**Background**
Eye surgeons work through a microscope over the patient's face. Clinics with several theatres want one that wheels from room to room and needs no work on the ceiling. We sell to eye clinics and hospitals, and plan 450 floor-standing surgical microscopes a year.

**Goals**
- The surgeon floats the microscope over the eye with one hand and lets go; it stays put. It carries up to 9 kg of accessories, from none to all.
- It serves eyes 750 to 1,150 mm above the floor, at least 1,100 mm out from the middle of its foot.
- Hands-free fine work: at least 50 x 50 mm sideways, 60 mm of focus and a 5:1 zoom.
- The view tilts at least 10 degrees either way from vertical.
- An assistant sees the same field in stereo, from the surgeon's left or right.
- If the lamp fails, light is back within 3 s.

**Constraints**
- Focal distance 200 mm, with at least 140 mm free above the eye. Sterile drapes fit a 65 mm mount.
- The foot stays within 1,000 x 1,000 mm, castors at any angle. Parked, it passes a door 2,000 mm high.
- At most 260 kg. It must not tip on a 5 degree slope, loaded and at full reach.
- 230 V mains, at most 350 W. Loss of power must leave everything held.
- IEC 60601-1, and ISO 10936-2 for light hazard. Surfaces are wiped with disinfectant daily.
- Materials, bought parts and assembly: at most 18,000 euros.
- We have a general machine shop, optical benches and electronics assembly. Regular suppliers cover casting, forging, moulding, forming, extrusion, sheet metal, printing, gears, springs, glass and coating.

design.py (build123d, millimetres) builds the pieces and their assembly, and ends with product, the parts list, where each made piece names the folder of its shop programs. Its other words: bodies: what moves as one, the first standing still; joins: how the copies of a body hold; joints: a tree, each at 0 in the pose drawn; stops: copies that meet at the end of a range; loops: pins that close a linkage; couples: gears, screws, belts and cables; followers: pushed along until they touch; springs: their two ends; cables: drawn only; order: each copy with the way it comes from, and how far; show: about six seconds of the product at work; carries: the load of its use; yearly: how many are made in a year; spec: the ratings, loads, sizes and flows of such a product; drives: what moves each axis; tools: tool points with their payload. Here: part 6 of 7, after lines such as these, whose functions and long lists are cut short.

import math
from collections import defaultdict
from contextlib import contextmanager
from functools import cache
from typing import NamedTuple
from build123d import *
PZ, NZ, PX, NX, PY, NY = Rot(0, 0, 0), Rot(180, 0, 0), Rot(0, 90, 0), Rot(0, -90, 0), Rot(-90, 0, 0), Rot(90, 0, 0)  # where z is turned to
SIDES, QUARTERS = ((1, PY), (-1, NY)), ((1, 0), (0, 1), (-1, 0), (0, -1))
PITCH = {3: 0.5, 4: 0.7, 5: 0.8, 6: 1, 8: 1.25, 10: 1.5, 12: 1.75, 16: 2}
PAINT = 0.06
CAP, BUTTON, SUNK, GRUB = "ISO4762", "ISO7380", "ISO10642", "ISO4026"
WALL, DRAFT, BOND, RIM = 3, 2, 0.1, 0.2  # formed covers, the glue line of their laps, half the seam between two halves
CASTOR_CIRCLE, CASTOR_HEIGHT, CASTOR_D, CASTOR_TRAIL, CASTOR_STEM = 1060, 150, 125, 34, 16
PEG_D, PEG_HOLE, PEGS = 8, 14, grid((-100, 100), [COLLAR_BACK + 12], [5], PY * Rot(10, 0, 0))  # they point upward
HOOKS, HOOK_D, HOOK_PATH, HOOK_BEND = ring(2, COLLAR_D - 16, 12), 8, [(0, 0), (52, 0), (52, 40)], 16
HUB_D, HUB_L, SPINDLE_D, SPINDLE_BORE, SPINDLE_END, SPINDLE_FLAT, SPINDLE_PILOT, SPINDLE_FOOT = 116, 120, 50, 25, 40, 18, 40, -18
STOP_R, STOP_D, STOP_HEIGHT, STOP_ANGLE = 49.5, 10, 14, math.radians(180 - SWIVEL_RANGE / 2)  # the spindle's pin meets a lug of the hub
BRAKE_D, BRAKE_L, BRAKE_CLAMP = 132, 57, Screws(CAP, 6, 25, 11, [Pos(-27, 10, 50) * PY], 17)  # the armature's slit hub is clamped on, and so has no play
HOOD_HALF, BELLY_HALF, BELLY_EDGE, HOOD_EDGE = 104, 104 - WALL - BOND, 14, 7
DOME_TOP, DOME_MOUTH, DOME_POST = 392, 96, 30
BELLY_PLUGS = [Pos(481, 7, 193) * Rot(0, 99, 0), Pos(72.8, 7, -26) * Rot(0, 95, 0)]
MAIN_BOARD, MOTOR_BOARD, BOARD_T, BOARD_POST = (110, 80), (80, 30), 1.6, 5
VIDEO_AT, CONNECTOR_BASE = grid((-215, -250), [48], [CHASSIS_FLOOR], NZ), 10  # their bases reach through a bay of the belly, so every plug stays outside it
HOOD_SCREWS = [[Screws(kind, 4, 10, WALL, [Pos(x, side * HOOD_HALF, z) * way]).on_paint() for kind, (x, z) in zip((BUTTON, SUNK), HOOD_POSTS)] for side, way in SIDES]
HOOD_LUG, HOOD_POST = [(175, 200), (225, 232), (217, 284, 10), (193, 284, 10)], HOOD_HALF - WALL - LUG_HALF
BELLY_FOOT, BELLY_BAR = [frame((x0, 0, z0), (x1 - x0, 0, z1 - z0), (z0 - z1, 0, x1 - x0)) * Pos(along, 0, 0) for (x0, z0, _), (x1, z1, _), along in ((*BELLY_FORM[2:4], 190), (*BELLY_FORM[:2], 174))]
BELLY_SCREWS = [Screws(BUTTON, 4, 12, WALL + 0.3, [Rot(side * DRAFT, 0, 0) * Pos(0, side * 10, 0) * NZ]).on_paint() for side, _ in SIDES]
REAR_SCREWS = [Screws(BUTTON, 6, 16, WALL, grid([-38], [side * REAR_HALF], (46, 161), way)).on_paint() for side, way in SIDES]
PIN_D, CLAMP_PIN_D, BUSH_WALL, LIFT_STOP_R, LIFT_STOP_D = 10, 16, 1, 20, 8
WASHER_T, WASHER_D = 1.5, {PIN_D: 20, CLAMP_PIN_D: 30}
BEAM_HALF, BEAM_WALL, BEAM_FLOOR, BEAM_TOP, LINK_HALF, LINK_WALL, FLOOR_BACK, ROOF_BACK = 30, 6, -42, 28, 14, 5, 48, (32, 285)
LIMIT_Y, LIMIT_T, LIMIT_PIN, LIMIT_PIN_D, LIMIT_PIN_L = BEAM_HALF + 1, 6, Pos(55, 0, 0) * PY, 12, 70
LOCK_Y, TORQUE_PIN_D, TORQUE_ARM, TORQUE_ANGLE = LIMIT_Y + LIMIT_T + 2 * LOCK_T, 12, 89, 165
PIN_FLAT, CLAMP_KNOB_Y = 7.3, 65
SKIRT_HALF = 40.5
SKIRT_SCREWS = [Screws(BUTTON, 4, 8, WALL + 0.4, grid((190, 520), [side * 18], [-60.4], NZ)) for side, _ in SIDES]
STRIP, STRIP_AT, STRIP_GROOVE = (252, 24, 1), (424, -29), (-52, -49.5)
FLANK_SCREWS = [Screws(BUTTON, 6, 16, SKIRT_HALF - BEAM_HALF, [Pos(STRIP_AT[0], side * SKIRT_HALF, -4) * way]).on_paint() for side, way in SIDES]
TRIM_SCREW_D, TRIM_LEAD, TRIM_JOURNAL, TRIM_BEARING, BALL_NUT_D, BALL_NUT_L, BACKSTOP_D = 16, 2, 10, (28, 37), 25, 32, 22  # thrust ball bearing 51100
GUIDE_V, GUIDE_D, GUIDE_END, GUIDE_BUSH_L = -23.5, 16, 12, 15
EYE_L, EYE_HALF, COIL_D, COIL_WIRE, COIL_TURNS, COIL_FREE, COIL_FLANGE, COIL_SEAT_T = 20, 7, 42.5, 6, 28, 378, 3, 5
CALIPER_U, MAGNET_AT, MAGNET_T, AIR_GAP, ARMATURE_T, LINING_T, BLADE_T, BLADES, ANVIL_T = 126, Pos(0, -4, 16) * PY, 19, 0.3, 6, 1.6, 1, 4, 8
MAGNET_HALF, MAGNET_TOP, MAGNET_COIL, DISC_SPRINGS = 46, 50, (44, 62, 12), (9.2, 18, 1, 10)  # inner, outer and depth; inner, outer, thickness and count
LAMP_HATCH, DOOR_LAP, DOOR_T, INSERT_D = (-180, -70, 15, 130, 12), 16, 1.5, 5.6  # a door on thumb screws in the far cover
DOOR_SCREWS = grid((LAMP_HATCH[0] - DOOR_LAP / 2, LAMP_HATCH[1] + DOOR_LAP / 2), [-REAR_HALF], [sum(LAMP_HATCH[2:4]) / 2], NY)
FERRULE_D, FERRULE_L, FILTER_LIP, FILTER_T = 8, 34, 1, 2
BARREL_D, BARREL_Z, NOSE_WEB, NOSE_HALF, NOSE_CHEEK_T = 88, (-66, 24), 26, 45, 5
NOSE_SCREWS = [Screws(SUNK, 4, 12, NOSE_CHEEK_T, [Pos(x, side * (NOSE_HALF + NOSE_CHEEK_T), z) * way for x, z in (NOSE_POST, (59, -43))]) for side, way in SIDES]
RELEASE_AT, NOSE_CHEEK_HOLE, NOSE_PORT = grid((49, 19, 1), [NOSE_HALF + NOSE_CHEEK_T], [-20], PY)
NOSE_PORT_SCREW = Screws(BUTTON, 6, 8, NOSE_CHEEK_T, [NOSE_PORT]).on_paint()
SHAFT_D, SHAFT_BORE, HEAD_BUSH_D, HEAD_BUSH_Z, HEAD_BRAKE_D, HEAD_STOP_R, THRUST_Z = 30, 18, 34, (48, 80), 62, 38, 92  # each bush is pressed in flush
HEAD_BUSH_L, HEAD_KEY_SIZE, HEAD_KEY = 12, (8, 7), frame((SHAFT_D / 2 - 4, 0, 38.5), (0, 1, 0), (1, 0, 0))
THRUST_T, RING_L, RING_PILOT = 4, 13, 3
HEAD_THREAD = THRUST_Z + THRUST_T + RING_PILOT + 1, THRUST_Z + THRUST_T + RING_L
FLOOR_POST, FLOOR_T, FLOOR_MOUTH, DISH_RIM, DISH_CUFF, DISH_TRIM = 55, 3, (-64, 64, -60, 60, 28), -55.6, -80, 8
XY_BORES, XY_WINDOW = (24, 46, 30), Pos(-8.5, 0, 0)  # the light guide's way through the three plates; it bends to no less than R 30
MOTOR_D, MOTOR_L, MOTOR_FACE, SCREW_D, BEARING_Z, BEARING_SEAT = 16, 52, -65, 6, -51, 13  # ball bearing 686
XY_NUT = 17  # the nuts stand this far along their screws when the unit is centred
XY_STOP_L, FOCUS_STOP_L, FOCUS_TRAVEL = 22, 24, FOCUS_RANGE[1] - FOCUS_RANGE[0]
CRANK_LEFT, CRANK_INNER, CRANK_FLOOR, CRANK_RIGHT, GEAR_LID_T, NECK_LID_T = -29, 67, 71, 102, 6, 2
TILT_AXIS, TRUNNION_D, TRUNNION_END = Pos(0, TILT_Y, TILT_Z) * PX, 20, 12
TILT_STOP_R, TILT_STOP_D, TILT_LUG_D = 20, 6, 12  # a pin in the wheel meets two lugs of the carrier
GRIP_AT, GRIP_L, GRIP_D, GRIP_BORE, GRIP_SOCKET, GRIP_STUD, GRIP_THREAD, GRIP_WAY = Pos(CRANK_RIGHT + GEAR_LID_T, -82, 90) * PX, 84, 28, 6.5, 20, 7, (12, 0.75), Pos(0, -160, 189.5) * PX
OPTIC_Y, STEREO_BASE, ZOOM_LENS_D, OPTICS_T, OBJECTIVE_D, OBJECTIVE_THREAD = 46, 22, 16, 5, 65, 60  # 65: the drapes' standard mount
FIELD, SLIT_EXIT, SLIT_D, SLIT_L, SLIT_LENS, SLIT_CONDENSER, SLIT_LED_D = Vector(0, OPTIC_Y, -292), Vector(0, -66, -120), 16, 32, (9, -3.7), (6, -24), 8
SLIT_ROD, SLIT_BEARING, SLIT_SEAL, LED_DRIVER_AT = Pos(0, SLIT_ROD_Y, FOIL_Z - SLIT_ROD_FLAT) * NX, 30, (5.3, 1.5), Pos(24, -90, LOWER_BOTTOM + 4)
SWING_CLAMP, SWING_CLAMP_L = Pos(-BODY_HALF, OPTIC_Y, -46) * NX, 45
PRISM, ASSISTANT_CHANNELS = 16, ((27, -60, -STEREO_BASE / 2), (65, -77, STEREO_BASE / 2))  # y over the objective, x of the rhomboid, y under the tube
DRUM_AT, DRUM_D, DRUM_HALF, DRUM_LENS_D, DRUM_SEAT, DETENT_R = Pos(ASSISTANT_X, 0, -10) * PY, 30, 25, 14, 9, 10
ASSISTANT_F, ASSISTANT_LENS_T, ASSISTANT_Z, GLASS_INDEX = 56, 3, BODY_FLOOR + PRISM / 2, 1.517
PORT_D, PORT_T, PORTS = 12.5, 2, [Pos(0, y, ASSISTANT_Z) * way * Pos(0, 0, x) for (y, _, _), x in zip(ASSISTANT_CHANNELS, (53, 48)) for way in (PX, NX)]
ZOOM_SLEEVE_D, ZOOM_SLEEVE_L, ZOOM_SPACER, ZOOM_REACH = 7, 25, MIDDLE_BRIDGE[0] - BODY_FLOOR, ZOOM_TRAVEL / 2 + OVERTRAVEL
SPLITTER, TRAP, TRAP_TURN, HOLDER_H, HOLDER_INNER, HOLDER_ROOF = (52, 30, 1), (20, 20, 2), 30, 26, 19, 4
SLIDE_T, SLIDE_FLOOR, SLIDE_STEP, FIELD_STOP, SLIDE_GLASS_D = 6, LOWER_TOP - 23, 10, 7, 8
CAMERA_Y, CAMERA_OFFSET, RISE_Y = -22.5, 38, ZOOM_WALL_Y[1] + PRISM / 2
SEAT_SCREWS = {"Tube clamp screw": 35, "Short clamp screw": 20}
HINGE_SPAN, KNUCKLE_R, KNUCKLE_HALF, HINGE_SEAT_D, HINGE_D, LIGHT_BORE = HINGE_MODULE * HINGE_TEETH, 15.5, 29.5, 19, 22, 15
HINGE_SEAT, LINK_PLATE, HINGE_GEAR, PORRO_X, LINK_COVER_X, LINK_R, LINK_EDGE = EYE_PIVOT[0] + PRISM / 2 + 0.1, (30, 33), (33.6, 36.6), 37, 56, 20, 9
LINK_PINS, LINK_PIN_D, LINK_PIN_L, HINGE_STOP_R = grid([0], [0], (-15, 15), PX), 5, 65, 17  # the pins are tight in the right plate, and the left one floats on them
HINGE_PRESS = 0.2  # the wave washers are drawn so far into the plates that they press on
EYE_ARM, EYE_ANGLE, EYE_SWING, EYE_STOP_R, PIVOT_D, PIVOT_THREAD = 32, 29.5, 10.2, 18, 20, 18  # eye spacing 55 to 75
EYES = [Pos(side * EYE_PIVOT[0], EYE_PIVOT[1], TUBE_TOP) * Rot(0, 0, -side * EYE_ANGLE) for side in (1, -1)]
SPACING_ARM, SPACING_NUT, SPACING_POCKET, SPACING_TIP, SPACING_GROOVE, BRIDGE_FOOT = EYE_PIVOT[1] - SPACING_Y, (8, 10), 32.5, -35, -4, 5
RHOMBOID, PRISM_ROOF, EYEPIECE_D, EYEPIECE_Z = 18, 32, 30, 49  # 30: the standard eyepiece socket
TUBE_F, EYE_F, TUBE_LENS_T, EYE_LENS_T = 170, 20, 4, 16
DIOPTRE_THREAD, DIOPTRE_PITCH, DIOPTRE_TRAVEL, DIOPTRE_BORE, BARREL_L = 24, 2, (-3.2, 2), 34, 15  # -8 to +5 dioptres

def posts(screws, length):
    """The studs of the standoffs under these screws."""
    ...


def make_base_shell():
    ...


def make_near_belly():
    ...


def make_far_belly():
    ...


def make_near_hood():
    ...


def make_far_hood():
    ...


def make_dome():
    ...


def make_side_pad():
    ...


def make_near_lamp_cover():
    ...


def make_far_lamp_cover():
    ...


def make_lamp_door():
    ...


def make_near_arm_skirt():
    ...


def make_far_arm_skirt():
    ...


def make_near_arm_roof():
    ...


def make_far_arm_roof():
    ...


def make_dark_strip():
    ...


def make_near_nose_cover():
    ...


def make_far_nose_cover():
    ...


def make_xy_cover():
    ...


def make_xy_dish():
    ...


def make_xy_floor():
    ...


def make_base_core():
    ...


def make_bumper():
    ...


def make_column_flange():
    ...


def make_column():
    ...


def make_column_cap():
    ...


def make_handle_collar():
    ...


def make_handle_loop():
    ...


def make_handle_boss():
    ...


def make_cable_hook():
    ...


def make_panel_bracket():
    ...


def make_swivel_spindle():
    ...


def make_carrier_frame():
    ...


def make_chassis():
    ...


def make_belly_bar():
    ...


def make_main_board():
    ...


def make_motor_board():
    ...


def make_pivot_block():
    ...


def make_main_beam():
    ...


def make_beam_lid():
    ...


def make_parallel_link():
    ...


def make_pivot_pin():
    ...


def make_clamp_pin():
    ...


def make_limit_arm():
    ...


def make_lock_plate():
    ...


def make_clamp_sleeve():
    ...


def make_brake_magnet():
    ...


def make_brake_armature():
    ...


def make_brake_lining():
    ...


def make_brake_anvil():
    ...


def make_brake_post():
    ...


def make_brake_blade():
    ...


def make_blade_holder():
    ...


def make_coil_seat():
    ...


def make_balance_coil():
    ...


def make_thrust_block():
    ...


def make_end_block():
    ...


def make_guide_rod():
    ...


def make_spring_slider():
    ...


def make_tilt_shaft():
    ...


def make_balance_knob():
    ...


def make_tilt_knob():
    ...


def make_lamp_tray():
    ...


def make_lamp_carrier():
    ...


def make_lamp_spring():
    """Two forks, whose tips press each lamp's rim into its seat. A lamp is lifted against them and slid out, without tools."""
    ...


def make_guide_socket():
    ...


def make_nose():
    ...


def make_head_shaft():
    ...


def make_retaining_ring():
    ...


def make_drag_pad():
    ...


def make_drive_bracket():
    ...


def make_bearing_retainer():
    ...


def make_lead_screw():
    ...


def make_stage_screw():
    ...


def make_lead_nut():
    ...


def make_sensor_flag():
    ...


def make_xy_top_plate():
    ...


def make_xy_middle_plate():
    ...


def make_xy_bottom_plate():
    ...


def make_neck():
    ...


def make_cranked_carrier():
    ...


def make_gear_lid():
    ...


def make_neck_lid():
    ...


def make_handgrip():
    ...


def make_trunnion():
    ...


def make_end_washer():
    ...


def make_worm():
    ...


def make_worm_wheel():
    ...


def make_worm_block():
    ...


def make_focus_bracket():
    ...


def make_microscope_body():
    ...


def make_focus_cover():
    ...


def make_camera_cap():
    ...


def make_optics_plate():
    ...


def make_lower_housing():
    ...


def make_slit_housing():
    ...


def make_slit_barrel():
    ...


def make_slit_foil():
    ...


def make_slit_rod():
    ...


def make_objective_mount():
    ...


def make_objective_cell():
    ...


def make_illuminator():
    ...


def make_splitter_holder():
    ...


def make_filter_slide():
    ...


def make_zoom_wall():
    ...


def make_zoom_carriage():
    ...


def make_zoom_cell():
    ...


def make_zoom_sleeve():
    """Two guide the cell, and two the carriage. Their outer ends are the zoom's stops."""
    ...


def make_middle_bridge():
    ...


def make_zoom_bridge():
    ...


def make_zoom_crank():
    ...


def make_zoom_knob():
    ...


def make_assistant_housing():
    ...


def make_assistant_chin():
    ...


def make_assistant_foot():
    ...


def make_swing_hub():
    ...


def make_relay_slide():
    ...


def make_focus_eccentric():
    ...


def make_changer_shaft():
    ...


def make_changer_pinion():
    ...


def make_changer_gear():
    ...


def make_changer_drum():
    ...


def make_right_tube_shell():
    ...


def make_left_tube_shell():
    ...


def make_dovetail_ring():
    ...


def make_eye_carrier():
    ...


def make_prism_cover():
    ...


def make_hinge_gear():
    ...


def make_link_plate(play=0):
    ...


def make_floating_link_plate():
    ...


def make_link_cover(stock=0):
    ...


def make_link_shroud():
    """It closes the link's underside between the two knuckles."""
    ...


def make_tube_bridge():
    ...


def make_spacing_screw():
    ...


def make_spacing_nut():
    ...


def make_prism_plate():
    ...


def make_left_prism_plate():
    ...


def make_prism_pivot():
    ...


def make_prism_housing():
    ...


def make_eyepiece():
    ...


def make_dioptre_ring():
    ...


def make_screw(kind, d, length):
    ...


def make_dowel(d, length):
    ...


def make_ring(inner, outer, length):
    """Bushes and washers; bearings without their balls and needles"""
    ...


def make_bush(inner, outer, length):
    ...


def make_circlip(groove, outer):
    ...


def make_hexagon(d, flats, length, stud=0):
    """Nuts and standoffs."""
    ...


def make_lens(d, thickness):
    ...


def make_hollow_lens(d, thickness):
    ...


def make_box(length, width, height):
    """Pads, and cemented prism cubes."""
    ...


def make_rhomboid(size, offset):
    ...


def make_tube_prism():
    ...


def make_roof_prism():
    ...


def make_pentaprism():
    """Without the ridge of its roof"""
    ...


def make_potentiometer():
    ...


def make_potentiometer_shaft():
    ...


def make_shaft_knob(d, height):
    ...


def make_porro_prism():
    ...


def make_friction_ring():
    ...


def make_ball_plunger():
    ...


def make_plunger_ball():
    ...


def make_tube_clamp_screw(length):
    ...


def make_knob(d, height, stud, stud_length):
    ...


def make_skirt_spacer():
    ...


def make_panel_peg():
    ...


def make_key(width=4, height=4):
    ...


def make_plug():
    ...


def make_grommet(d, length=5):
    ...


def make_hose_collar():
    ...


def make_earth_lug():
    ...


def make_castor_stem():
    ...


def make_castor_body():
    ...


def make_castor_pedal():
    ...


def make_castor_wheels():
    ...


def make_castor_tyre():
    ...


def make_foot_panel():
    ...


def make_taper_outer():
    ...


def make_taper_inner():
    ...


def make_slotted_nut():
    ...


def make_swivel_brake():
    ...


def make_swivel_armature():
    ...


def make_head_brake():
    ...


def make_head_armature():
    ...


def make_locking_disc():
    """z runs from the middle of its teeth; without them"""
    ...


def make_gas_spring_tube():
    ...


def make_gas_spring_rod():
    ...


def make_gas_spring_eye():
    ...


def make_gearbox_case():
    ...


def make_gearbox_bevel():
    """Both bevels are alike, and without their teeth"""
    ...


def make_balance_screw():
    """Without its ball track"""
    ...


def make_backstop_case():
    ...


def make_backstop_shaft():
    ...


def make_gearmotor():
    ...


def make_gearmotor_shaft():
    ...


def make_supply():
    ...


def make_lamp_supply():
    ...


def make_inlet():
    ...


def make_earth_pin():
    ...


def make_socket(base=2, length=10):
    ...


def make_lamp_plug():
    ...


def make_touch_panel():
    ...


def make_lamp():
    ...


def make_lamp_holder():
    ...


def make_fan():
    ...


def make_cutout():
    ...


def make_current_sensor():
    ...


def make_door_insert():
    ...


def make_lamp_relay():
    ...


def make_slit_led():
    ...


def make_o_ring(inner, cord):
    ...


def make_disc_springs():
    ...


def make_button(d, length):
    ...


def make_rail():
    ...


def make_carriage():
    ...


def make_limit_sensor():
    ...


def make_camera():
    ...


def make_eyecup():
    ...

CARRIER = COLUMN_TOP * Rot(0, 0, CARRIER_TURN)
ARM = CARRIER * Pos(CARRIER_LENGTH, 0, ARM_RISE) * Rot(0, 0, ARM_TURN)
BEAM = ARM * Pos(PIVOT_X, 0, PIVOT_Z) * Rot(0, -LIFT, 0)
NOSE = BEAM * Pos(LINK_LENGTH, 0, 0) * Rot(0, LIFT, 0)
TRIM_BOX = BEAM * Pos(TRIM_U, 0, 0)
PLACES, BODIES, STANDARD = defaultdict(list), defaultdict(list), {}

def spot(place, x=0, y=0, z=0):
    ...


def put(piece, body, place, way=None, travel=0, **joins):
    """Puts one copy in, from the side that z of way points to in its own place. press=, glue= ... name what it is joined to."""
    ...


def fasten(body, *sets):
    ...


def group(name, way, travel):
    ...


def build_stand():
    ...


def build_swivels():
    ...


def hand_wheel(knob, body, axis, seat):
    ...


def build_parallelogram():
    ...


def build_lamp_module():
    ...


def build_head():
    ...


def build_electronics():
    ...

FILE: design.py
def build_covers():
    for k, (name, (side, way)) in enumerate(zip(("Near", "Far"), SIDES)):
        with group(name + " carrier cover", CARRIER * way, 130):
            belly = put(name + " belly", "carrier", CARRIER)
            hood = put(name + " hood", "carrier", CARRIER, way, 120, glue=belly)
        fasten("carrier", *[screws.at(CARRIER) for screws in HOOD_SCREWS[k]], BELLY_SCREWS[k].at(CARRIER * BELLY_FOOT, CARRIER * BELLY_BAR))
        put("Side pad", "carrier", CARRIER * Pos(0, side * (HOOD_HALF + 2), 0), way, 10, glue=hood)
        for post in posts(SKIRT_SCREWS[k].at(BEAM), 15).places:
            put("Skirt standoff", "beam", post, PZ, 10)
        with group(name + " arm cover", BEAM * way, 70):
            shell = put(name + " arm skirt", "beam", BEAM)
            put(name + " arm roof", "beam", BEAM, way, 60, glue=shell)
            put("Dark strip", "beam", BEAM * Pos(STRIP_AT[0], side * (SKIRT_HALF + BOND), STRIP_AT[1]) * way, PZ, 10, glue=shell)
            put("Skirt spacer", "beam", BEAM * FLANK_SCREWS[k].places[0] * Pos(0, 0, -WALL - PAINT) * NZ, PZ, 10, glue=shell)
        fasten("beam", SKIRT_SCREWS[k].at(BEAM), FLANK_SCREWS[k].at(BEAM))
        with group(name + " nose half", NOSE * way, 20):
            put(name + " nose cover", "nose", NOSE)
            if side > 0:
                put("Release button", "nose", NOSE * RELEASE_AT, PZ, 15)
                put("Release nut", "nose", NOSE * RELEASE_AT * Pos(0, 0, -NOSE_CHEEK_T) * NZ, PZ, 10)
                fasten("nose", NOSE_PORT_SCREW.at(NOSE))
                put("Thin nut M6", "nose", NOSE * NOSE_PORT * Pos(0, 0, -NOSE_CHEEK_T) * NZ, PZ, 10)
        fasten("nose", NOSE_SCREWS[k].at(NOSE))
        with group(name + " lamp housing", ARM * way, 90):
            cover = put(name + " lamp cover", "arm", ARM)
            for place in DOOR_SCREWS if side < 0 else ():
                put("Door insert", "arm", ARM * place, NZ, 8, press=cover)
        fasten("arm", REAR_SCREWS[k].at(ARM))
    put("Lamp door", "arm", ARM, NY, 20)
    for place in DOOR_SCREWS:
        put("Door screw", "arm", ARM * place * Pos(0, 0, DOOR_T), PZ, 10)
    put("Clamp knob", "arm", BEAM * PY * Pos(0, 0, CLAMP_KNOB_Y), PZ, 20)
    hand_wheel("Balance knob", "balance knob", TRIM_BOX * PY, 42)
    for place in BELLY_PLUGS:
        put("Cover plug", "carrier", CARRIER * place, PZ, 10, press="Near belly-1")


def copies(piece, shape):
    return [place * shape for place in PLACES[piece]]


for build in (build_stand, build_swivels, build_parallelogram, build_lamp_module, build_electronics, build_covers, build_head):
    build()

if __name__ == "__main__":
    assembly = Compound(children=[
        *copies("Base core", make_base_core()),  # Base core
        *copies("Bumper", make_bumper()),  # Bumper
        *copies("Castor stem", make_castor_stem()),  # Castor stem
        *copies("Castor body", make_castor_body()),  # Castor body
        *copies("Castor pedal", make_castor_pedal()),  # Castor pedal
        *copies("Castor wheels", make_castor_wheels()),  # Castor wheels
        *copies("Castor tyre", make_castor_tyre()),  # Castor tyre
        *copies("Column flange", make_column_flange()),  # Column flange
        *copies("Column", make_column()),  # Column
        *copies("Column cap", make_column_cap()),  # Column cap
        *copies("Cap screw M10x35", make_screw(CAP, 10, 35)),  # Cap screw M10x35
        *copies("Shell pad", make_box(20, 40, 8)),  # Shell pad
        *copies("Base shell", make_base_shell()),  # Base shell
        *copies("Handle boss", make_handle_boss()),  # Handle boss
        *copies("Handle loop", make_handle_loop()),  # Handle loop
        *copies("Handle collar", make_handle_collar()),  # Handle collar
        *copies("Button screw M8x25", make_screw(BUTTON, 8, 25)),  # Button screw M8x25
        *copies("Countersunk screw M8x20", make_screw(SUNK, 8, 20)),  # Countersunk screw M8x20
        *copies("Cover plug", make_plug()),  # Cover plug
        *copies("Cable hook", make_cable_hook()),  # Cable hook
        *copies("Panel bracket", make_panel_bracket()),  # Panel bracket
        *copies("Countersunk screw M6x20", make_screw(SUNK, 6, 20)),  # Countersunk screw M6x20
        *copies("Panel peg", make_panel_peg()),  # Panel peg
        *copies("Foot panel", make_foot_panel()),  # Foot panel
        *copies("Swivel spindle", make_swivel_spindle()),  # Swivel spindle
        *copies("Stop pin 10x24", make_dowel(STOP_D + 0.015, 24)),  # Stop pin 10x24
        *copies("Cap screw M8x20", make_screw(CAP, 8, 20)),  # Cap screw M8x20
        *copies("Taper bearing cone", make_taper_inner()),  # Taper bearing cone
        *copies("Carrier frame", make_carrier_frame()),  # Carrier frame
        *copies("Dome standoff", make_hexagon(4, 7, DOME_POST, 5)),  # Dome standoff
        *copies("Front hood standoff", make_hexagon(4, 8, HOOD_POST, 5)),  # Front hood standoff
        *copies("Taper bearing cup", make_taper_outer()),  # Taper bearing cup
        *copies("Slotted nut", make_slotted_nut()),  # Slotted nut
        *copies("Swivel brake armature", make_swivel_armature()),  # Swivel brake armature
        *copies("Swivel brake magnet", make_swivel_brake()),  # Swivel brake magnet
        *copies("Cap screw M5x45", make_screw(CAP, 5, 45)),  # Cap screw M5x45
        *copies("Cap screw M6x25", make_screw(CAP, 6, 25)),  # Cap screw M6x25
        *copies("Pivot block", make_pivot_block()),  # Pivot block
        *copies("Dome", make_dome()),  # Dome
        *copies("Button screw M4x10", make_screw(BUTTON, 4, 10)),  # Button screw M4x10
        *copies("Main beam", make_main_beam()),  # Main beam
        *copies("Pivot bush", make_bush(PIN_D + 0.01, PIN_D + 2 * BUSH_WALL, BEAM_WALL)),  # Pivot bush
        *copies("Large pivot bush", make_bush(CLAMP_PIN_D + 0.01, CLAMP_PIN_D + 2 * BUSH_WALL, BEAM_WALL)),  # Large pivot bush
        *copies("Thrust washer", make_ring(PIN_D + 0.2, WASHER_D[PIN_D], WASHER_T)),  # Thrust washer
        *copies("Large thrust washer", make_ring(CLAMP_PIN_D + 0.2, WASHER_D[CLAMP_PIN_D], WASHER_T)),  # Large thrust washer
        *copies("Thrust block", make_thrust_block()),  # Thrust block
        *copies("Bevel gearbox case", make_gearbox_case()),  # Bevel gearbox case
        *copies("Bevel gearbox output", make_gearbox_bevel()),  # Bevel gearbox output
        *copies("Bevel gearbox input", make_gearbox_bevel()),  # Bevel gearbox input
        *copies("Balance screw", make_balance_screw()),  # Balance screw
        *copies("Ball nut", make_bush(TRIM_SCREW_D + 0.04, BALL_NUT_D - 0.04, BALL_NUT_L)),  # Ball nut
        *copies("Thrust ball bearing", make_ring(TRIM_JOURNAL, 24, TRIM_BEARING[1] - TRIM_BEARING[0])),  # Thrust ball bearing
        *copies("Spring slider", make_spring_slider()),  # Spring slider
        *copies("Guide bush", make_bush(GUIDE_D + 0.01, GUIDE_D + 2 * BUSH_WALL, GUIDE_BUSH_L)),  # Guide bush
        *copies("Guide rod", make_guide_rod()),  # Guide rod
        *copies("End block", make_end_block()),  # End block
        *copies("Backstop case", make_backstop_case()),  # Backstop case
        *copies("Backstop shaft", make_backstop_shaft()),  # Backstop shaft
        *copies("Gas spring tube", make_gas_spring_tube()),  # Gas spring tube
        *copies("Gas spring rod", make_gas_spring_rod()),  # Gas spring rod
        *copies("Gas spring eye", make_gas_spring_eye()),  # Gas spring eye
        *copies("Coil seat", make_coil_seat()),  # Coil seat
        *copies("Balance coil", make_balance_coil()),  # Balance coil
        *copies("Dowel 10x35", make_dowel(10, 35)),  # Dowel 10x35
        *copies("Button screw M6x16", make_screw(BUTTON, 6, 16)),  # Button screw M6x16
        *copies("Button screw M4x20", make_screw(BUTTON, 4, 20)),  # Button screw M4x20
        *copies("Blade holder", make_blade_holder()),  # Blade holder
        *copies("Brake blade", make_brake_blade()),  # Brake blade
        *copies("Washer M6", make_ring(6.4, 12, LINING_T)),  # Washer M6
        *copies("Brake magnet", make_brake_magnet()),  # Brake magnet
        *copies("Brake coil", make_ring(MAGNET_COIL[0] + 0.4, MAGNET_COIL[1] - 0.4, MAGNET_COIL[2] - 0.5)),  # Brake coil
        *copies("Disc springs", make_disc_springs()),  # Disc springs
        *copies("Brake post", make_brake_post()),  # Brake post
        *copies("Brake armature", make_brake_armature()),  # Brake armature
        *copies("Brake lining", make_brake_lining()),  # Brake lining
        *copies("Brake anvil", make_brake_anvil()),  # Brake anvil
        *copies("Clamp pin", make_clamp_pin()),  # Clamp pin
        *copies("Set screw M5x10", make_screw(GRUB, 5, 10)),  # Set screw M5x10
        *copies("Stop pin 8x70", make_dowel(LIFT_STOP_D + 0.015, LIMIT_PIN_L)),  # Stop pin 8x70
        *copies("Stop pin 12x70", make_dowel(LIMIT_PIN_D + 0.015, LIMIT_PIN_L)),  # Stop pin 12x70
        *copies("Stop pin 12x60", make_dowel(TORQUE_PIN_D + 0.015, 60)),  # Stop pin 12x60
        *copies("Limit arm", make_limit_arm()),  # Limit arm
        *copies("Inner locking disc", make_locking_disc()),  # Inner locking disc
        *copies("Outer locking disc", make_locking_disc()),  # Outer locking disc
        *copies("Lock plate", make_lock_plate()),  # Lock plate
        *copies("Nose", make_nose()),  # Nose
        *copies("Head bush", make_bush(SHAFT_D + 0.02, HEAD_BUSH_D, HEAD_BUSH_L)),  # Head bush
        *copies("Head brake armature", make_head_armature()),  # Head brake armature
        *copies("Head brake magnet", make_head_brake()),  # Head brake magnet
        *copies("Cap screw M3x30", make_screw(CAP, 3, 30)),  # Cap screw M3x30
        *copies("Dowel 10x45", make_dowel(10, 45)),  # Dowel 10x45
        *copies("Pivot pin", make_pivot_pin()),  # Pivot pin
        *copies("Circlip 10", make_circlip(9.6, 13)),  # Circlip 10
        *copies("Parallel link", make_parallel_link()),  # Parallel link
        *copies("Beam lid", make_beam_lid()),  # Beam lid
        *copies("Button screw M5x8", make_screw(BUTTON, 5, 8)),  # Button screw M5x8
        *copies("Button screw M4x12", make_screw(BUTTON, 4, 12)),  # Button screw M4x12
        *copies("Lamp tray", make_lamp_tray()),  # Lamp tray
        *copies("Small grommet", make_grommet(18)),  # Small grommet
        *copies("Lamp fan", make_fan()),  # Lamp fan
        *copies("Thermal cut-out", make_cutout()),  # Thermal cut-out
        *copies("Lamp relay", make_lamp_relay()),  # Lamp relay
        *copies("Lamp current sensor", make_current_sensor()),  # Lamp current sensor
        *copies("Button screw M3x6", make_screw(BUTTON, 3, 6)),  # Button screw M3x6
        *copies("Nut M3", make_hexagon(3, 5.5, 2.4)),  # Nut M3
        *copies("Guide socket", make_guide_socket()),  # Guide socket
        *copies("Ultraviolet filter", make_ring(0, FERRULE_D - 0.1, FILTER_T)),  # Ultraviolet filter
        *copies("Changer motor", make_gearmotor()),  # Changer motor
        *copies("Changer motor shaft", make_gearmotor_shaft()),  # Changer motor shaft
        *copies("Set screw M4x16", make_screw(GRUB, 4, 16)),  # Set screw M4x16
        *copies("Guide ferrule", make_ring(6.1, FERRULE_D - 0.04, FERRULE_L)),  # Guide ferrule
        *copies("Set screw M3x4", make_screw(GRUB, 3, 4)),  # Set screw M3x4
        *copies("Lamp carrier", make_lamp_carrier()),  # Lamp carrier
        *copies("Stop pin 5x24", make_dowel(5.012, 24)),  # Stop pin 5x24
        *copies("Halogen lamp", make_lamp()),  # Halogen lamp
        *copies("Lamp holder", make_lamp_holder()),  # Lamp holder
        *copies("Lamp spring", make_lamp_spring()),  # Lamp spring
        *copies("Set screw M3x8", make_screw(GRUB, 3, 8)),  # Set screw M3x8
        *copies("Chassis", make_chassis()),  # Chassis
        *copies("Clinch standoff", make_ring(3, 4.2, 8)),  # Clinch standoff
        *copies("Power supply", make_supply()),  # Power supply
        *copies("Button screw M4x8", make_screw(BUTTON, 4, 8)),  # Button screw M4x8
        *copies("Lamp supply", make_lamp_supply()),  # Lamp supply
        *copies("Touch panel", make_touch_panel()),  # Touch panel
        *copies("Main board", make_main_board()),  # Main board
        *copies("Button screw M3x5", make_screw(BUTTON, 3, 5)),  # Button screw M3x5
        *copies("Mains inlet", make_inlet()),  # Mains inlet
        *copies("Earth pin", make_earth_pin()),  # Earth pin
        *copies("Thin nut M6", make_hexagon(6, 10, 3)),  # Thin nut M6
        *copies("Earth lock washer", make_ring(4.3, 8, 0.5)),  # Earth lock washer
        *copies("Earth lug", make_earth_lug()),  # Earth lug
        *copies("Earth nut", make_hexagon(4, 7, 3.2)),  # Earth nut
        *copies("Large grommet", make_grommet(24)),  # Large grommet
        *copies("Socket", make_socket()),  # Socket
        *copies("Video socket", make_socket(CONNECTOR_BASE, 13)),  # Video socket
        *copies("Socket nut", make_hexagon(10, 13, 2)),  # Socket nut
        *copies("Short hood standoff", make_hexagon(4, 8, 90)),  # Short hood standoff
        *copies("Long hood standoff", make_hexagon(4, 8, 109, 9)),  # Long hood standoff
        *copies("Belly bar", make_belly_bar()),  # Belly bar
        *copies("Cap screw M6x14", make_screw(CAP, 6, 14)),  # Cap screw M6x14
        *copies("Near belly", make_near_belly()),  # Near belly
        *copies("Near hood", make_near_hood()),  # Near hood
        *copies("Countersunk screw M4x10", make_screw(SUNK, 4, 10)),  # Countersunk screw M4x10
        *copies("Side pad", make_side_pad()),  # Side pad
        *copies("Skirt standoff", make_hexagon(4, 7, 15, 5)),  # Skirt standoff
        *copies("Near arm skirt", make_near_arm_skirt()),  # Near arm skirt
        *copies("Near arm roof", make_near_arm_roof()),  # Near arm roof
        *copies("Dark strip", make_dark_strip()),  # Dark strip
        *copies("Skirt spacer", make_skirt_spacer()),  # Skirt spacer
        *copies("Near nose cover", make_near_nose_cover()),  # Near nose cover
        *copies("Countersunk screw M4x12", make_screw(SUNK, 4, 12)),  # Countersunk screw M4x12
        *copies("Clamp sleeve", make_clamp_sleeve()),  # Clamp sleeve
        *copies("Near lamp cover", make_near_lamp_cover()),  # Near lamp cover
        *copies("Far belly", make_far_belly()),  # Far belly
        *copies("Far hood", make_far_hood()),  # Far hood
        *copies("Far arm skirt", make_far_arm_skirt()),  # Far arm skirt
        *copies("Far arm roof", make_far_arm_roof()),  # Far arm roof
        *copies("Far nose cover", make_far_nose_cover()),  # Far nose cover
        *copies("Far lamp cover", make_far_lamp_cover()),  # Far lamp cover
        *copies("Door insert", make_door_insert()),  # Door insert
        *copies("Lamp door", make_lamp_door()),  # Lamp door
        *copies("Door screw", make_knob(14, 7, 4, 8)),  # Door screw
        *copies("Clamp knob", make_knob(40, 26, 8, -16)),  # Clamp knob
        *copies("Release button", make_button(12, 10)),  # Release button
        *copies("Button screw M6x8", make_screw(BUTTON, 6, 8)),  # Button screw M6x8
        *copies("Balance knob", make_balance_knob()),  # Balance knob
        *copies("Set screw M4x8", make_screw(GRUB, 4, 8)),  # Set screw M4x8
        *copies("XY top plate", make_xy_top_plate()),  # XY top plate
        *copies("Head shaft", make_head_shaft()),  # Head shaft
        *copies("Head key", make_key(*HEAD_KEY_SIZE)),  # Head key
        *copies("Stop pin 5x12", make_dowel(5.012, 12)),  # Stop pin 5x12
        *copies("Countersunk screw M5x12", make_screw(SUNK, 5, 12)),  # Countersunk screw M5x12
        *copies("Profile rail", make_rail()),  # Profile rail
        *copies("Rail carriage", make_carriage()),  # Rail carriage
        *copies("Stop pin 5x22", make_dowel(5.012, XY_STOP_L)),  # Stop pin 5x22
        *copies("Cap screw M3x8", make_screw(CAP, 3, 8)),  # Cap screw M3x8
        *copies("Limit sensor", make_limit_sensor()),  # Limit sensor
        *copies("Drive bracket", make_drive_bracket()),  # Drive bracket
        *copies("Screw bearing outer ring", make_ring(8.6, 13, 5)),  # Screw bearing outer ring
        *copies("Screw bearing inner ring", make_ring(SCREW_D, 8.2, 5)),  # Screw bearing inner ring
        *copies("Bearing retainer", make_bearing_retainer()),  # Bearing retainer
        *copies("Lead screw", make_lead_screw()),  # Lead screw
        *copies("Stage screw", make_stage_screw()),  # Stage screw
        *copies("Lead nut", make_lead_nut()),  # Lead nut
        *copies("Sensor flag", make_sensor_flag()),  # Sensor flag
        *copies("Stage motor", make_gearmotor()),  # Stage motor
        *copies("Stage motor shaft", make_gearmotor_shaft()),  # Stage motor shaft
        *copies("Set screw M3x3", make_screw(GRUB, 3, 3)),  # Set screw M3x3
        *copies("Cap screw M3x20", make_screw(CAP, 3, 20)),  # Cap screw M3x20
        *copies("Board standoff", make_hexagon(3, 5.5, BOARD_POST, 5)),  # Board standoff
        *copies("Motor board", make_motor_board()),  # Motor board
        *copies("XY middle plate", make_xy_middle_plate()),  # XY middle plate
        *copies("Stage grommet", make_grommet(XY_BORES[1], 6.5)),  # Stage grommet
        *copies("Cap screw M3x12", make_screw(CAP, 3, 12)),  # Cap screw M3x12
        *copies("Countersunk screw M3x12", make_screw(SUNK, 3, 12)),  # Countersunk screw M3x12
        *copies("Floor standoff", make_hexagon(4, 7, FLOOR_POST, 5)),  # Floor standoff
        *copies("Cranked carrier", make_cranked_carrier()),  # Cranked carrier
        *copies("Hose collar", make_hose_collar()),  # Hose collar
        *copies("Trunnion bush", make_bush(TRUNNION_D + 0.02, TRUNNION_D + 3, 10)),  # Trunnion bush
        *copies("Neck", make_neck()),  # Neck
        *copies("XY floor", make_xy_floor()),  # XY floor
        *copies("XY bottom plate", make_xy_bottom_plate()),  # XY bottom plate
        *copies("Neck grommet", make_grommet(XY_BORES[2], 6.5)),  # Neck grommet
        *copies("Countersunk screw M5x55", make_screw(SUNK, 5, 55)),  # Countersunk screw M5x55
        *copies("XY cover", make_xy_cover()),  # XY cover
        *copies("Reset button", make_button(7, 8)),  # Reset button
        *copies("Button nut", make_hexagon(7, 10, 2)),  # Button nut
        *copies("Release nut", make_hexagon(12, 15, 2)),  # Release nut
        *copies("Lamp plug", make_lamp_plug()),  # Lamp plug
        *copies("Button screw M3x8", make_screw(BUTTON, 3, 8)),  # Button screw M3x8
        *copies("XY dish", make_xy_dish()),  # XY dish
        *copies("Worm wheel", make_worm_wheel()),  # Worm wheel
        *copies("Stop pin 6x20", make_dowel(TILT_STOP_D + 0.012, 20)),  # Stop pin 6x20
        *copies("Worm", make_worm()),  # Worm
        *copies("Worm block", make_worm_block()),  # Worm block
        *copies("Gear lid", make_gear_lid()),  # Gear lid
        *copies("Lid bush", make_bush(TRUNNION_END + 0.02, TRUNNION_END + 2, GEAR_LID_T)),  # Lid bush
        *copies("Countersunk screw M4x16", make_screw(SUNK, 4, 16)),  # Countersunk screw M4x16
        *copies("Microscope body", make_microscope_body()),  # Microscope body
        *copies("Long grommet", make_grommet(18, 10)),  # Long grommet
        *copies("Camera grommet", make_grommet(10)),  # Camera grommet
        *copies("Camera", make_camera()),  # Camera
        *copies("Camera cap", make_camera_cap()),  # Camera cap
        *copies("Offset prism", make_rhomboid(PRISM, CAMERA_OFFSET)),  # Offset prism
        *copies("Button screw M3x10", make_screw(BUTTON, 3, 10)),  # Button screw M3x10
        *copies("Focus motor", make_gearmotor()),  # Focus motor
        *copies("Focus motor shaft", make_gearmotor_shaft()),  # Focus motor shaft
        *copies("Focus bracket", make_focus_bracket()),  # Focus bracket
        *copies("Trunnion", make_trunnion()),  # Trunnion
        *copies("Cap screw M5x20", make_screw(CAP, 5, 20)),  # Cap screw M5x20
        *copies("Parallel key", make_key()),  # Parallel key
        *copies("Optics plate", make_optics_plate()),  # Optics plate
        *copies("Outer zoom lens", make_lens(ZOOM_LENS_D - 0.05, 4)),  # Outer zoom lens
        *copies("Beam splitter", make_box(*SPLITTER)),  # Beam splitter
        *copies("Light trap", make_box(*TRAP)),  # Light trap
        *copies("Splitter holder", make_splitter_holder()),  # Splitter holder
        *copies("Corner prism", make_box(PRISM, PRISM, PRISM)),  # Corner prism
        *copies("Pentaprism", make_pentaprism()),  # Pentaprism
        *copies("Assistant prism", make_rhomboid(PRISM, ASSISTANT_CHANNELS[1][0] - STEREO_BASE / 2)),  # Assistant prism
        *copies("Assistant relay lens", make_lens(DRUM_LENS_D - 0.05, ASSISTANT_LENS_T)),  # Assistant relay lens
        *copies("Illuminator", make_illuminator()),  # Illuminator
        *copies("Collector lens", make_lens(ZOOM_LENS_D - 0.05, 6)),  # Collector lens
        *copies("Relay lens", make_lens(24.95, 10)),  # Relay lens
        *copies("Filter slide", make_filter_slide()),  # Filter slide
        *copies("Blue barrier filter", make_ring(0, SLIDE_GLASS_D - 0.1, 1)),  # Blue barrier filter
        *copies("Retina shield", make_ring(0, SLIDE_GLASS_D - 0.1, 1)),  # Retina shield
        *copies("Ball plunger", make_ball_plunger()),  # Ball plunger
        *copies("Plunger ball", make_plunger_ball()),  # Plunger ball
        *copies("Filter knob", make_knob(9, 10, 4, 35)),  # Filter knob
        *copies("Cap screw M3x35", make_screw(CAP, 3, 35)),  # Cap screw M3x35
        *copies("Set screw M3x12", make_screw(GRUB, 3, 12)),  # Set screw M3x12
        *copies("Dowel 5x90", make_dowel(5, 90)),  # Dowel 5x90
        *copies("Zoom spacer", make_ring(4.2, 8, ZOOM_SPACER)),  # Zoom spacer
        *copies("Zoom wall", make_zoom_wall()),  # Zoom wall
        *copies("Zoom carriage", make_zoom_carriage()),  # Zoom carriage
        *copies("Moving zoom lens", make_hollow_lens(ZOOM_LENS_D - 0.05, 4)),  # Moving zoom lens
        *copies("Zoom bridge", make_zoom_bridge()),  # Zoom bridge
        *copies("Middle zoom lens", make_lens(ZOOM_LENS_D - 0.05, 4.5)),  # Middle zoom lens
        *copies("Zoom cell", make_zoom_cell()),  # Zoom cell
        *copies("Zoom sleeve", make_zoom_sleeve()),  # Zoom sleeve
        *copies("Middle bridge", make_middle_bridge()),  # Middle bridge
        *copies("Cap screw M4x90", make_screw(CAP, 4, 90)),  # Cap screw M4x90
        *copies("Zoom motor", make_gearmotor()),  # Zoom motor
        *copies("Zoom motor shaft", make_gearmotor_shaft()),  # Zoom motor shaft
        *copies("Zoom crank", make_zoom_crank()),  # Zoom crank
        *copies("Dowel 3x20", make_dowel(3, 20)),  # Dowel 3x20
        *copies("Cap screw M3x25", make_screw(CAP, 3, 25)),  # Cap screw M3x25
        *copies("Video lens", make_lens(ZOOM_LENS_D - 0.05, 4)),  # Video lens
        *copies("Splitter cube", make_box(PRISM, PRISM, PRISM)),  # Splitter cube
        *copies("Focus cover", make_focus_cover()),  # Focus cover
        *copies("Assistant housing", make_assistant_housing()),  # Assistant housing
        *copies("Changer drum", make_changer_drum()),  # Changer drum
        *copies("Drum lens", make_lens(DRUM_LENS_D - 0.05, 3)),  # Drum lens
        *copies("Negative drum lens", make_hollow_lens(DRUM_LENS_D - 0.05, 3)),  # Negative drum lens
        *copies("Dowel 6x14", make_dowel(6, 14)),  # Dowel 6x14
        *copies("Relay slide", make_relay_slide()),  # Relay slide
        *copies("Focus eccentric", make_focus_eccentric()),  # Focus eccentric
        *copies("Changer shaft", make_changer_shaft()),  # Changer shaft
        *copies("Changer gear", make_changer_gear()),  # Changer gear
        *copies("Changer pinion", make_changer_pinion()),  # Changer pinion
        *copies("Assistant foot", make_assistant_foot()),  # Assistant foot
        *copies("Assistant chin", make_assistant_chin()),  # Assistant chin
        *copies("Swing hub", make_swing_hub()),  # Swing hub
        *copies("Swing clamp screw", make_knob(12, 10, 4, SWING_CLAMP_L)),  # Swing clamp screw

        *copies("Port window", make_ring(0, PORT_D - 0.06, PORT_T)),  # Port window
        *copies("Lower housing", make_lower_housing()),  # Lower housing
        *copies("Objective mount", make_objective_mount()),  # Objective mount
        *copies("Slit housing", make_slit_housing()),  # Slit housing
        *copies("Slit barrel", make_slit_barrel()),  # Slit barrel
        *copies("Slit foil", make_slit_foil()),  # Slit foil
        *copies("Slit rod", make_slit_rod()),  # Slit rod
        *copies("Slit lens", make_lens(SLIT_LENS[0] - 0.06, 3)),  # Slit lens
        *copies("Slit condenser", make_lens(SLIT_CONDENSER[0] - 0.06, 2)),  # Slit condenser
        *copies("Slit LED", make_slit_led()),  # Slit LED
        *copies("Slit O-ring", make_o_ring(*SLIT_SEAL)),  # Slit O-ring
        *copies("LED driver", make_box(12.6, 22.1, 8.5)),  # LED driver
        *copies("Cap screw M4x40", make_screw(CAP, 4, 40)),  # Cap screw M4x40
        *copies("Objective cell", make_objective_cell()),  # Objective cell
        *copies("Objective lens", make_lens(55, 15.6)),  # Objective lens
        *copies("Small knob", make_shaft_knob(22, 22)),  # Small knob
        *copies("Zoom knob", make_zoom_knob()),  # Zoom knob
        *copies("Lever knob", make_shaft_knob(10, 16)),  # Lever knob
        *copies("Potentiometer", make_potentiometer()),  # Potentiometer
        *copies("Potentiometer shaft", make_potentiometer_shaft()),  # Potentiometer shaft
        *copies("End washer", make_end_washer()),  # End washer
        *copies("Set screw M5x5", make_screw(GRUB, 5, 5)),  # Set screw M5x5
        *copies("Tilt shaft", make_tilt_shaft()),  # Tilt shaft
        *copies("Tilt knob", make_tilt_knob()),  # Tilt knob
        *copies("Neck lid", make_neck_lid()),  # Neck lid
        *copies("Handgrip", make_handgrip()),  # Handgrip
        *copies("Countersunk screw M3x16", make_screw(SUNK, 3, 16)),  # Countersunk screw M3x16
        *copies("Countersunk screw M3x10", make_screw(SUNK, 3, 10)),  # Countersunk screw M3x10
        *copies("Countersunk screw M8x40", make_screw(SUNK, 8, 40)),  # Countersunk screw M8x40
        *copies("Thrust needle bearing", make_ring(SHAFT_D + 0.1, 47, THRUST_T)),  # Thrust needle bearing
        *copies("Retaining ring", make_retaining_ring()),  # Retaining ring
        *copies("Set screw M5x30", make_screw(GRUB, 5, 30)),  # Set screw M5x30
        *copies("Drag pad", make_drag_pad()),  # Drag pad
        *copies("Drag knob", make_knob(42, 26, 8, 35)),  # Drag knob
        *copies("Right tube shell", make_right_tube_shell()),  # Right tube shell
        *copies("Tube lens", make_lens(14.95, TUBE_LENS_T)),  # Tube lens
        *copies("Tube prism", make_tube_prism()),  # Tube prism
        *copies("Left tube shell", make_left_tube_shell()),  # Left tube shell
        *copies("Roof prism", make_roof_prism()),  # Roof prism
        *copies("Eye carrier", make_eye_carrier()),  # Eye carrier
        *copies("Prism cover", make_prism_cover()),  # Prism cover
        *copies("Hinge washer", make_ring(HINGE_D + 0.1, 28, LINK_PLATE[0] - KNUCKLE_HALF)),  # Hinge washer
        *copies("Hinge spring", make_ring(HINGE_D + 0.1, 28, HINGE_GEAR[0] - LINK_PLATE[1] + HINGE_PRESS)),  # Hinge spring
        *copies("Hinge gear", make_hinge_gear()),  # Hinge gear
        *copies("Link plate", make_link_plate()),  # Link plate
        *copies("Floating link plate", make_floating_link_plate()),  # Floating link plate
        *copies("Dowel 5x65", make_dowel(LINK_PIN_D, LINK_PIN_L)),  # Dowel 5x65
        *copies("Link cover", make_link_cover()),  # Link cover
        *copies("Link shroud", make_link_shroud()),  # Link shroud
        *copies("Porro prism", make_porro_prism()),  # Porro prism
        *copies("Dovetail ring", make_dovetail_ring()),  # Dovetail ring
        *copies("Tube bridge", make_tube_bridge()),  # Tube bridge
        *copies("Spacing screw", make_spacing_screw()),  # Spacing screw
        *copies("Spacing nut", make_spacing_nut()),  # Spacing nut
        *copies("Dowel 3x18", make_dowel(3, 18)),  # Dowel 3x18
        *copies("Port knob", make_knob(22, 22, 4.02, 6)),  # Port knob
        *copies("Countersunk screw M3x8", make_screw(SUNK, 3, 8)),  # Countersunk screw M3x8
        *copies("Cap screw M3x40", make_screw(CAP, 3, 40)),  # Cap screw M3x40
        *copies("Dowel 3x8", make_dowel(3, 8)),  # Dowel 3x8
        *copies("Prism plate", make_prism_plate()),  # Prism plate
        *copies("Left prism plate", make_left_prism_plate()),  # Left prism plate
        *copies("Wave washer", make_ring(PIVOT_D + 0.1, 25, 0.6)),  # Wave washer
        *copies("Prism pivot", make_prism_pivot()),  # Prism pivot
        *copies("Prism housing", make_prism_housing()),  # Prism housing
        *copies("Rhomboid prism", make_rhomboid(RHOMBOID, EYE_ARM)),  # Rhomboid prism
        *copies("Eyepiece", make_eyepiece()),  # Eyepiece
        *copies("Dioptre ring", make_dioptre_ring()),  # Dioptre ring
        *copies("Friction ring", make_friction_ring()),  # Friction ring
        *copies("Dowel 2x6", make_dowel(2, 6)),  # Dowel 2x6
        *copies("Eye lens", make_lens(24.95, EYE_LENS_T)),  # Eye lens
        *copies("Eyecup", make_eyecup()),  # Eyecup
        *copies("Set screw M3x6", make_screw(GRUB, 3, 6)),  # Set screw M3x6
        *copies("Tube clamp screw", make_tube_clamp_screw(SEAT_SCREWS["Tube clamp screw"])),  # Tube clamp screw
        *copies("Short clamp screw", make_tube_clamp_screw(SEAT_SCREWS["Short clamp screw"])),  # Short clamp screw
    ])

WHITE, GREY, SLATE, BLACK = "#e4e3e4 paint", "#b4b3b2 paint", "#565963 paint", "#1c1c1e paint"
ALU, CASTING, SHEET, STEEL, STAINLESS, BRONZE, ACETAL = "aluminium 6061-T6", "aluminium A356", "aluminium 5052-H32", "mild steel S235", "stainless steel 303", "phosphor bronze", "acetal (POM)"
MADE = {
    ("ABS", SLATE): ["Base shell"],
    ("ABS V0", WHITE): ["Near hood", "Far hood", "Dome", "Near lamp cover", "Far lamp cover", "Near arm roof", "Far arm roof", "XY cover", "XY dish"],
    ("ABS V0", GREY): ["Near belly", "Far belly", "Near arm skirt", "Far arm skirt"],
    ("PC", "#1c1c1e plastic"): ["Dark strip", "Prism cover"],
    ("rubber EPDM", "black rubber"): ["Bumper", "Side pad"],
    ("cast iron", SLATE): ["Base core"],
    (STEEL, "#c9c8c5 paint"): ["Column", "Column flange", "Column cap"],
    (STEEL, BLACK): ["Handle loop", "Handle boss"],
    ("stainless steel 304", "stainless steel"): ["Cable hook"],
    ("steel C45", "blackened steel"): ["Swivel spindle", "Pivot pin", "Coil seat", "Guide rod", "Trunnion", "Worm"],
    (STAINLESS, "stainless steel"): ["Head shaft", "Retaining ring", "Tilt shaft", "Lead screw", "Stage screw", "Brake post", "Slit rod"],
    ("alloy steel 42CrMo4", "blackened steel"): ["Clamp pin"],
    ("structural steel S355", "zinc steel"): ["Limit arm", "Lock plate"],
    (STEEL, "zinc steel"): ["Sensor flag", "Brake magnet", "Brake armature", "Brake anvil"],
    ("spring steel", "steel"): ["Lamp spring"],
    ("spring steel", BLACK): ["Balance coil"],
    (CASTING, "aluminium"): ["Carrier frame", "Pivot block"],
    (CASTING, "#c9c8c5 paint"): ["Handle collar", "Nose", "Right tube shell", "Left tube shell", "Link cover", "Prism housing"],
    (CASTING, WHITE): ["Cranked carrier", "Microscope body", "Focus cover", "Camera cap", "Slit housing", "Assistant housing"],
    (CASTING, GREY): ["Lower housing"],
    (ALU, "aluminium"): ["Belly bar", "Main beam", "Beam lid", "Parallel link", "Spring slider", "Thrust block", "End block", "Clamp sleeve", "Lamp carrier", "Guide socket", "Drive bracket", "XY top plate", "XY middle plate", "XY bottom plate", "Focus bracket", "Neck", "Optics plate", "Link plate", "Floating link plate", "Blade holder"],
    (ALU, WHITE): ["Panel bracket", "Lamp door", "Gear lid", "Neck lid", "Assistant foot", "XY floor"],
    (ALU, GREY): ["Balance knob", "Handgrip", "Eye carrier", "Tube bridge", "Prism plate", "Left prism plate"],
    (ALU, "#1c1c1e anodised"): ["Objective mount", "Objective cell", "Illuminator", "Splitter holder", "Relay slide", "Zoom wall", "Zoom carriage", "Zoom cell", "Zoom bridge", "Middle bridge", "Zoom crank",
                     "Filter slide", "Slit barrel", "Changer drum", "Dovetail ring", "Eyepiece", "Dioptre ring"],
    ("galvanised steel DX51D", "zinc steel"): ["Chassis"],
    (SHEET, "aluminium"): ["Lamp tray", "Bearing retainer"],
    (BRONZE, "bronze"): ["Worm wheel", "Lead nut", "Drag pad", "Zoom sleeve", "Swing hub"],
    ("brass C360", "brass"): ["Worm block", "Focus eccentric", "Changer shaft", "Spacing screw"],
    ("brass C360", "#1c1c1e blackened"): ["Prism pivot", "Hinge gear", "Changer gear", "Changer pinion"],
    ("PA12", WHITE): ["Near nose cover", "Far nose cover", "Assistant chin"],
    ("PA12", "#c9c8c5 paint"): ["Link shroud"],
    ("phenolic laminate", "#6b4a2b plastic"): ["Brake lining"],
    ("stainless spring steel 301", "stainless steel"): ["Brake blade", "Slit foil"],
    (ACETAL, "#1c1c1e plastic"): ["Tilt knob", "Zoom knob", "Spacing nut"],
    ("FR4", "green"): ["Main board", "Motor board"],
}
MORE = {"Lamp spring": {"flexible": True}, **{piece: {"inside": BLACK} for piece in ("Lower housing", "Microscope body", "Assistant housing", "Right tube shell", "Left tube shell", "Eye carrier", "Link cover", "Prism housing")}}


def thread(male, d, start, end, pitch=None, place=PZ):
    return {"male": male, "d": d, "pitch": pitch or PITCH[d], "from": spot(place, z=start), "to": spot(place, z=end)}


def holes(screws):
    return [thread(False, screws.d, -screws.grip, -screws.length - 0.5, place=place) for place in screws.places]


def bought(name, material, finish, grams, *threads, **more):
    return {"bought": name, "material": material, "finish": finish, "grams": grams, **({"threads": list(threads)} if threads else {}), **more}


PLANNED = {
    "Handgrip": [thread(True, GRIP_THREAD[0], -GRIP_STUD, -1.5, GRIP_THREAD[1])], "Gear lid": [thread(False, GRIP_THREAD[0], -GEAR_LID_T, 0, GRIP_THREAD[1], GRIP_AT)],
    "Cable hook": [thread(True, HOOK_D, 0, 10, place=PX)], "Handle collar": [thread(False, HOOK_D, -1, 8, place=hook * PX) for hook in HOOKS],
    "Lead screw": [thread(True, SCREW_D, -47, 43.5)], "Stage screw": [thread(True, SCREW_D, -47, XY_NUT + 38)], "Lead nut": [thread(False, SCREW_D, -6, 6)],
    "Head shaft": [thread(True, SHAFT_D, *HEAD_THREAD, 1.5)], "Retaining ring": [thread(False, SHAFT_D, RING_PILOT, RING_L, 1.5)],
    "Objective cell": [thread(True, OBJECTIVE_THREAD, 2, 6.5, 1)], "Objective mount": [thread(False, OBJECTIVE_THREAD, 0, 7, 1)],
    "Prism pivot": [thread(True, PIVOT_THREAD, -7, -2, 1)], "Eye carrier": [thread(False, PIVOT_THREAD, -9, 0, 1, eye) for eye in EYES],
    "Eyepiece": [thread(False, DIOPTRE_THREAD, -BARREL_L, 1.6, DIOPTRE_PITCH)], "Dioptre ring": [thread(True, DIOPTRE_THREAD, -10, 2, DIOPTRE_PITCH)],
    "Spacing screw": [thread(True, SCREW_D, SPACING_TIP, -10)], "Spacing nut": [thread(False, SCREW_D, -SPACING_NUT[0] / 2, SPACING_NUT[0] / 2, place=PX)],
}
CASTOR, TAPER, GAS = "twin-wheel castor 125, M16 x 28, brake, 150 kg", "greased taper roller bearing 50 x 90 x 21.75, ISO 355 3DB", "gas spring 14/28, studs M10, stroke 150, length 360, 1900 N, progression 40%"
SWIVEL_BRAKE, HEAD_BRAKE = "permanent-magnet brake 60 N m, 24 V 28 W, clamp hub 40", "permanent-magnet brake 4.5 N m, 24 V 12 W, bore 30 with keyway"
STAGE_MOTOR, FOCUS_MOTOR = "planetary gear motor 16 mm, 24 V 4 W, 600 rpm, 0.035 N m, encoder", "planetary gear motor 16 mm, 24 V 8 W, 200 rpm, 0.2 N m, encoder"
CHANGER = "planetary gear motor 16 mm, 24 V 2 W, 30 rpm, 0.3 N m, absolute encoder"
BEVELS, RAIL, SCREW_BEARING = "miniature bevel gearbox 1:1 for hand drives, hardened mitre gears, 5 N m, 30 x 30, hollow shafts 8", "profile rail and carriage miniature 12, long, 120 long, 3.72 kN", "BEARING 686"
BALL_SCREW, BACKSTOP = "ball screw 16 x 2, 165 long, machined end, with cylindrical nut 25 x 32, 11.8 kN static", "two-way backstop (torque diode) 4 N m, flanged, shaft 8"
LOCKING_DISCS = "pair of hardened serrated locking discs 64, 120 teeth, with three drive pegs and a parting spring of 3 N"
PLUNGER = "spring plunger with ball, M4 x 9, slot, steel, 4 to 9 N"
POTENTIOMETER = "endless potentiometer 10 kohm, body 10, bush M7 x 0.75, shaft 4 with flat, three-core lead"
BOUGHT = {
    "Castor stem": bought(CASTOR, "steel", "#b4b3b2 plastic", 260, thread(True, CASTOR_STEM, 0, 28)),
    "Castor body": bought(CASTOR, "PA6-GF30", "#dcdad6 plastic", 420), "Castor pedal": bought(CASTOR, "PA6", "#77787c plastic", 30),
    "Castor wheels": bought(CASTOR, "PA6", "#dcdad6 plastic", 380), "Castor tyre": bought(CASTOR, "TPU", "#66676b plastic", 90),
    "Shell pad": bought("double-sided foam pad 20 x 40 x 8", "foam", "black rubber", 1),
    "Panel peg": bought("coned locating pin 8 x 40, threaded end M8", "stainless steel", "stainless steel", 12, thread(True, PEG_D, 0, -11)),
    "Cover plug": bought("domed hole plug 8, head 21", "PA6", "#e4e3e4 plastic", 1),
    "Foot panel": bought("wireless medical foot control, 14 functions, with three C cells", "PA6", "#34363a plastic", 2800),
    "Taper bearing cup": bought(TAPER, "bearing steel 100Cr6", "ground steel", 178), "Taper bearing cone": bought(TAPER, "bearing steel 100Cr6", "ground steel", 362),
    "Slotted nut": bought("self-locking slotted nut KM10, M50 x 1.5", "steel", "blackened steel", 140, thread(False, SPINDLE_D, 0, 11, 1.5)),
    "Swivel brake magnet": bought(SWIVEL_BRAKE, "steel", "zinc steel", 2700), "Swivel brake armature": bought(SWIVEL_BRAKE, "steel", "steel", 620, *holes(BRAKE_CLAMP)),
    "Head brake magnet": bought(HEAD_BRAKE, "steel", "zinc steel", 330), "Head brake armature": bought(HEAD_BRAKE, "steel", "steel", 60),
    "Brake coil": bought("self-bonded magnet coil 44 x 62 x 12, 720 turns, 24 V 24 W", "copper", "copper", 105), "Washer M6": {"bought": "ISO7089 M6", "finish": "stainless steel"},
    "Disc springs": bought("ten disc springs DIN 2093 A 18 in series, 14 free, 1250 N at 11", "spring steel", "blackened steel", 15),
    "Gas spring tube": bought(GAS, STEEL, "black paint", 280, thread(True, 10, EYE_L + COIL_SEAT_T, EYE_L - 9, place=PX)), "Gas spring rod": bought(GAS, "steel", "chrome", 245, thread(True, 10, EYE_L + COIL_SEAT_T, EYE_L - 9, place=NX)),
    "Gas spring eye": bought("screw-on eye end M10, bore 10, 14 thick, 10 kN", "steel", "zinc steel", 46, thread(False, 10, EYE_L, EYE_L - 11, place=PX)),
    "Balance screw": bought(BALL_SCREW, "steel", "ground steel", 220), "Ball nut": bought(BALL_SCREW, "steel", "ground steel", 70),
    "Backstop case": bought(BACKSTOP, "steel", "zinc steel", 45), "Backstop shaft": bought(BACKSTOP, "steel", "steel", 28),
    "Inner locking disc": bought(LOCKING_DISCS, "steel", "blackened steel", 100), "Outer locking disc": bought(LOCKING_DISCS, "steel", "blackened steel", 100),
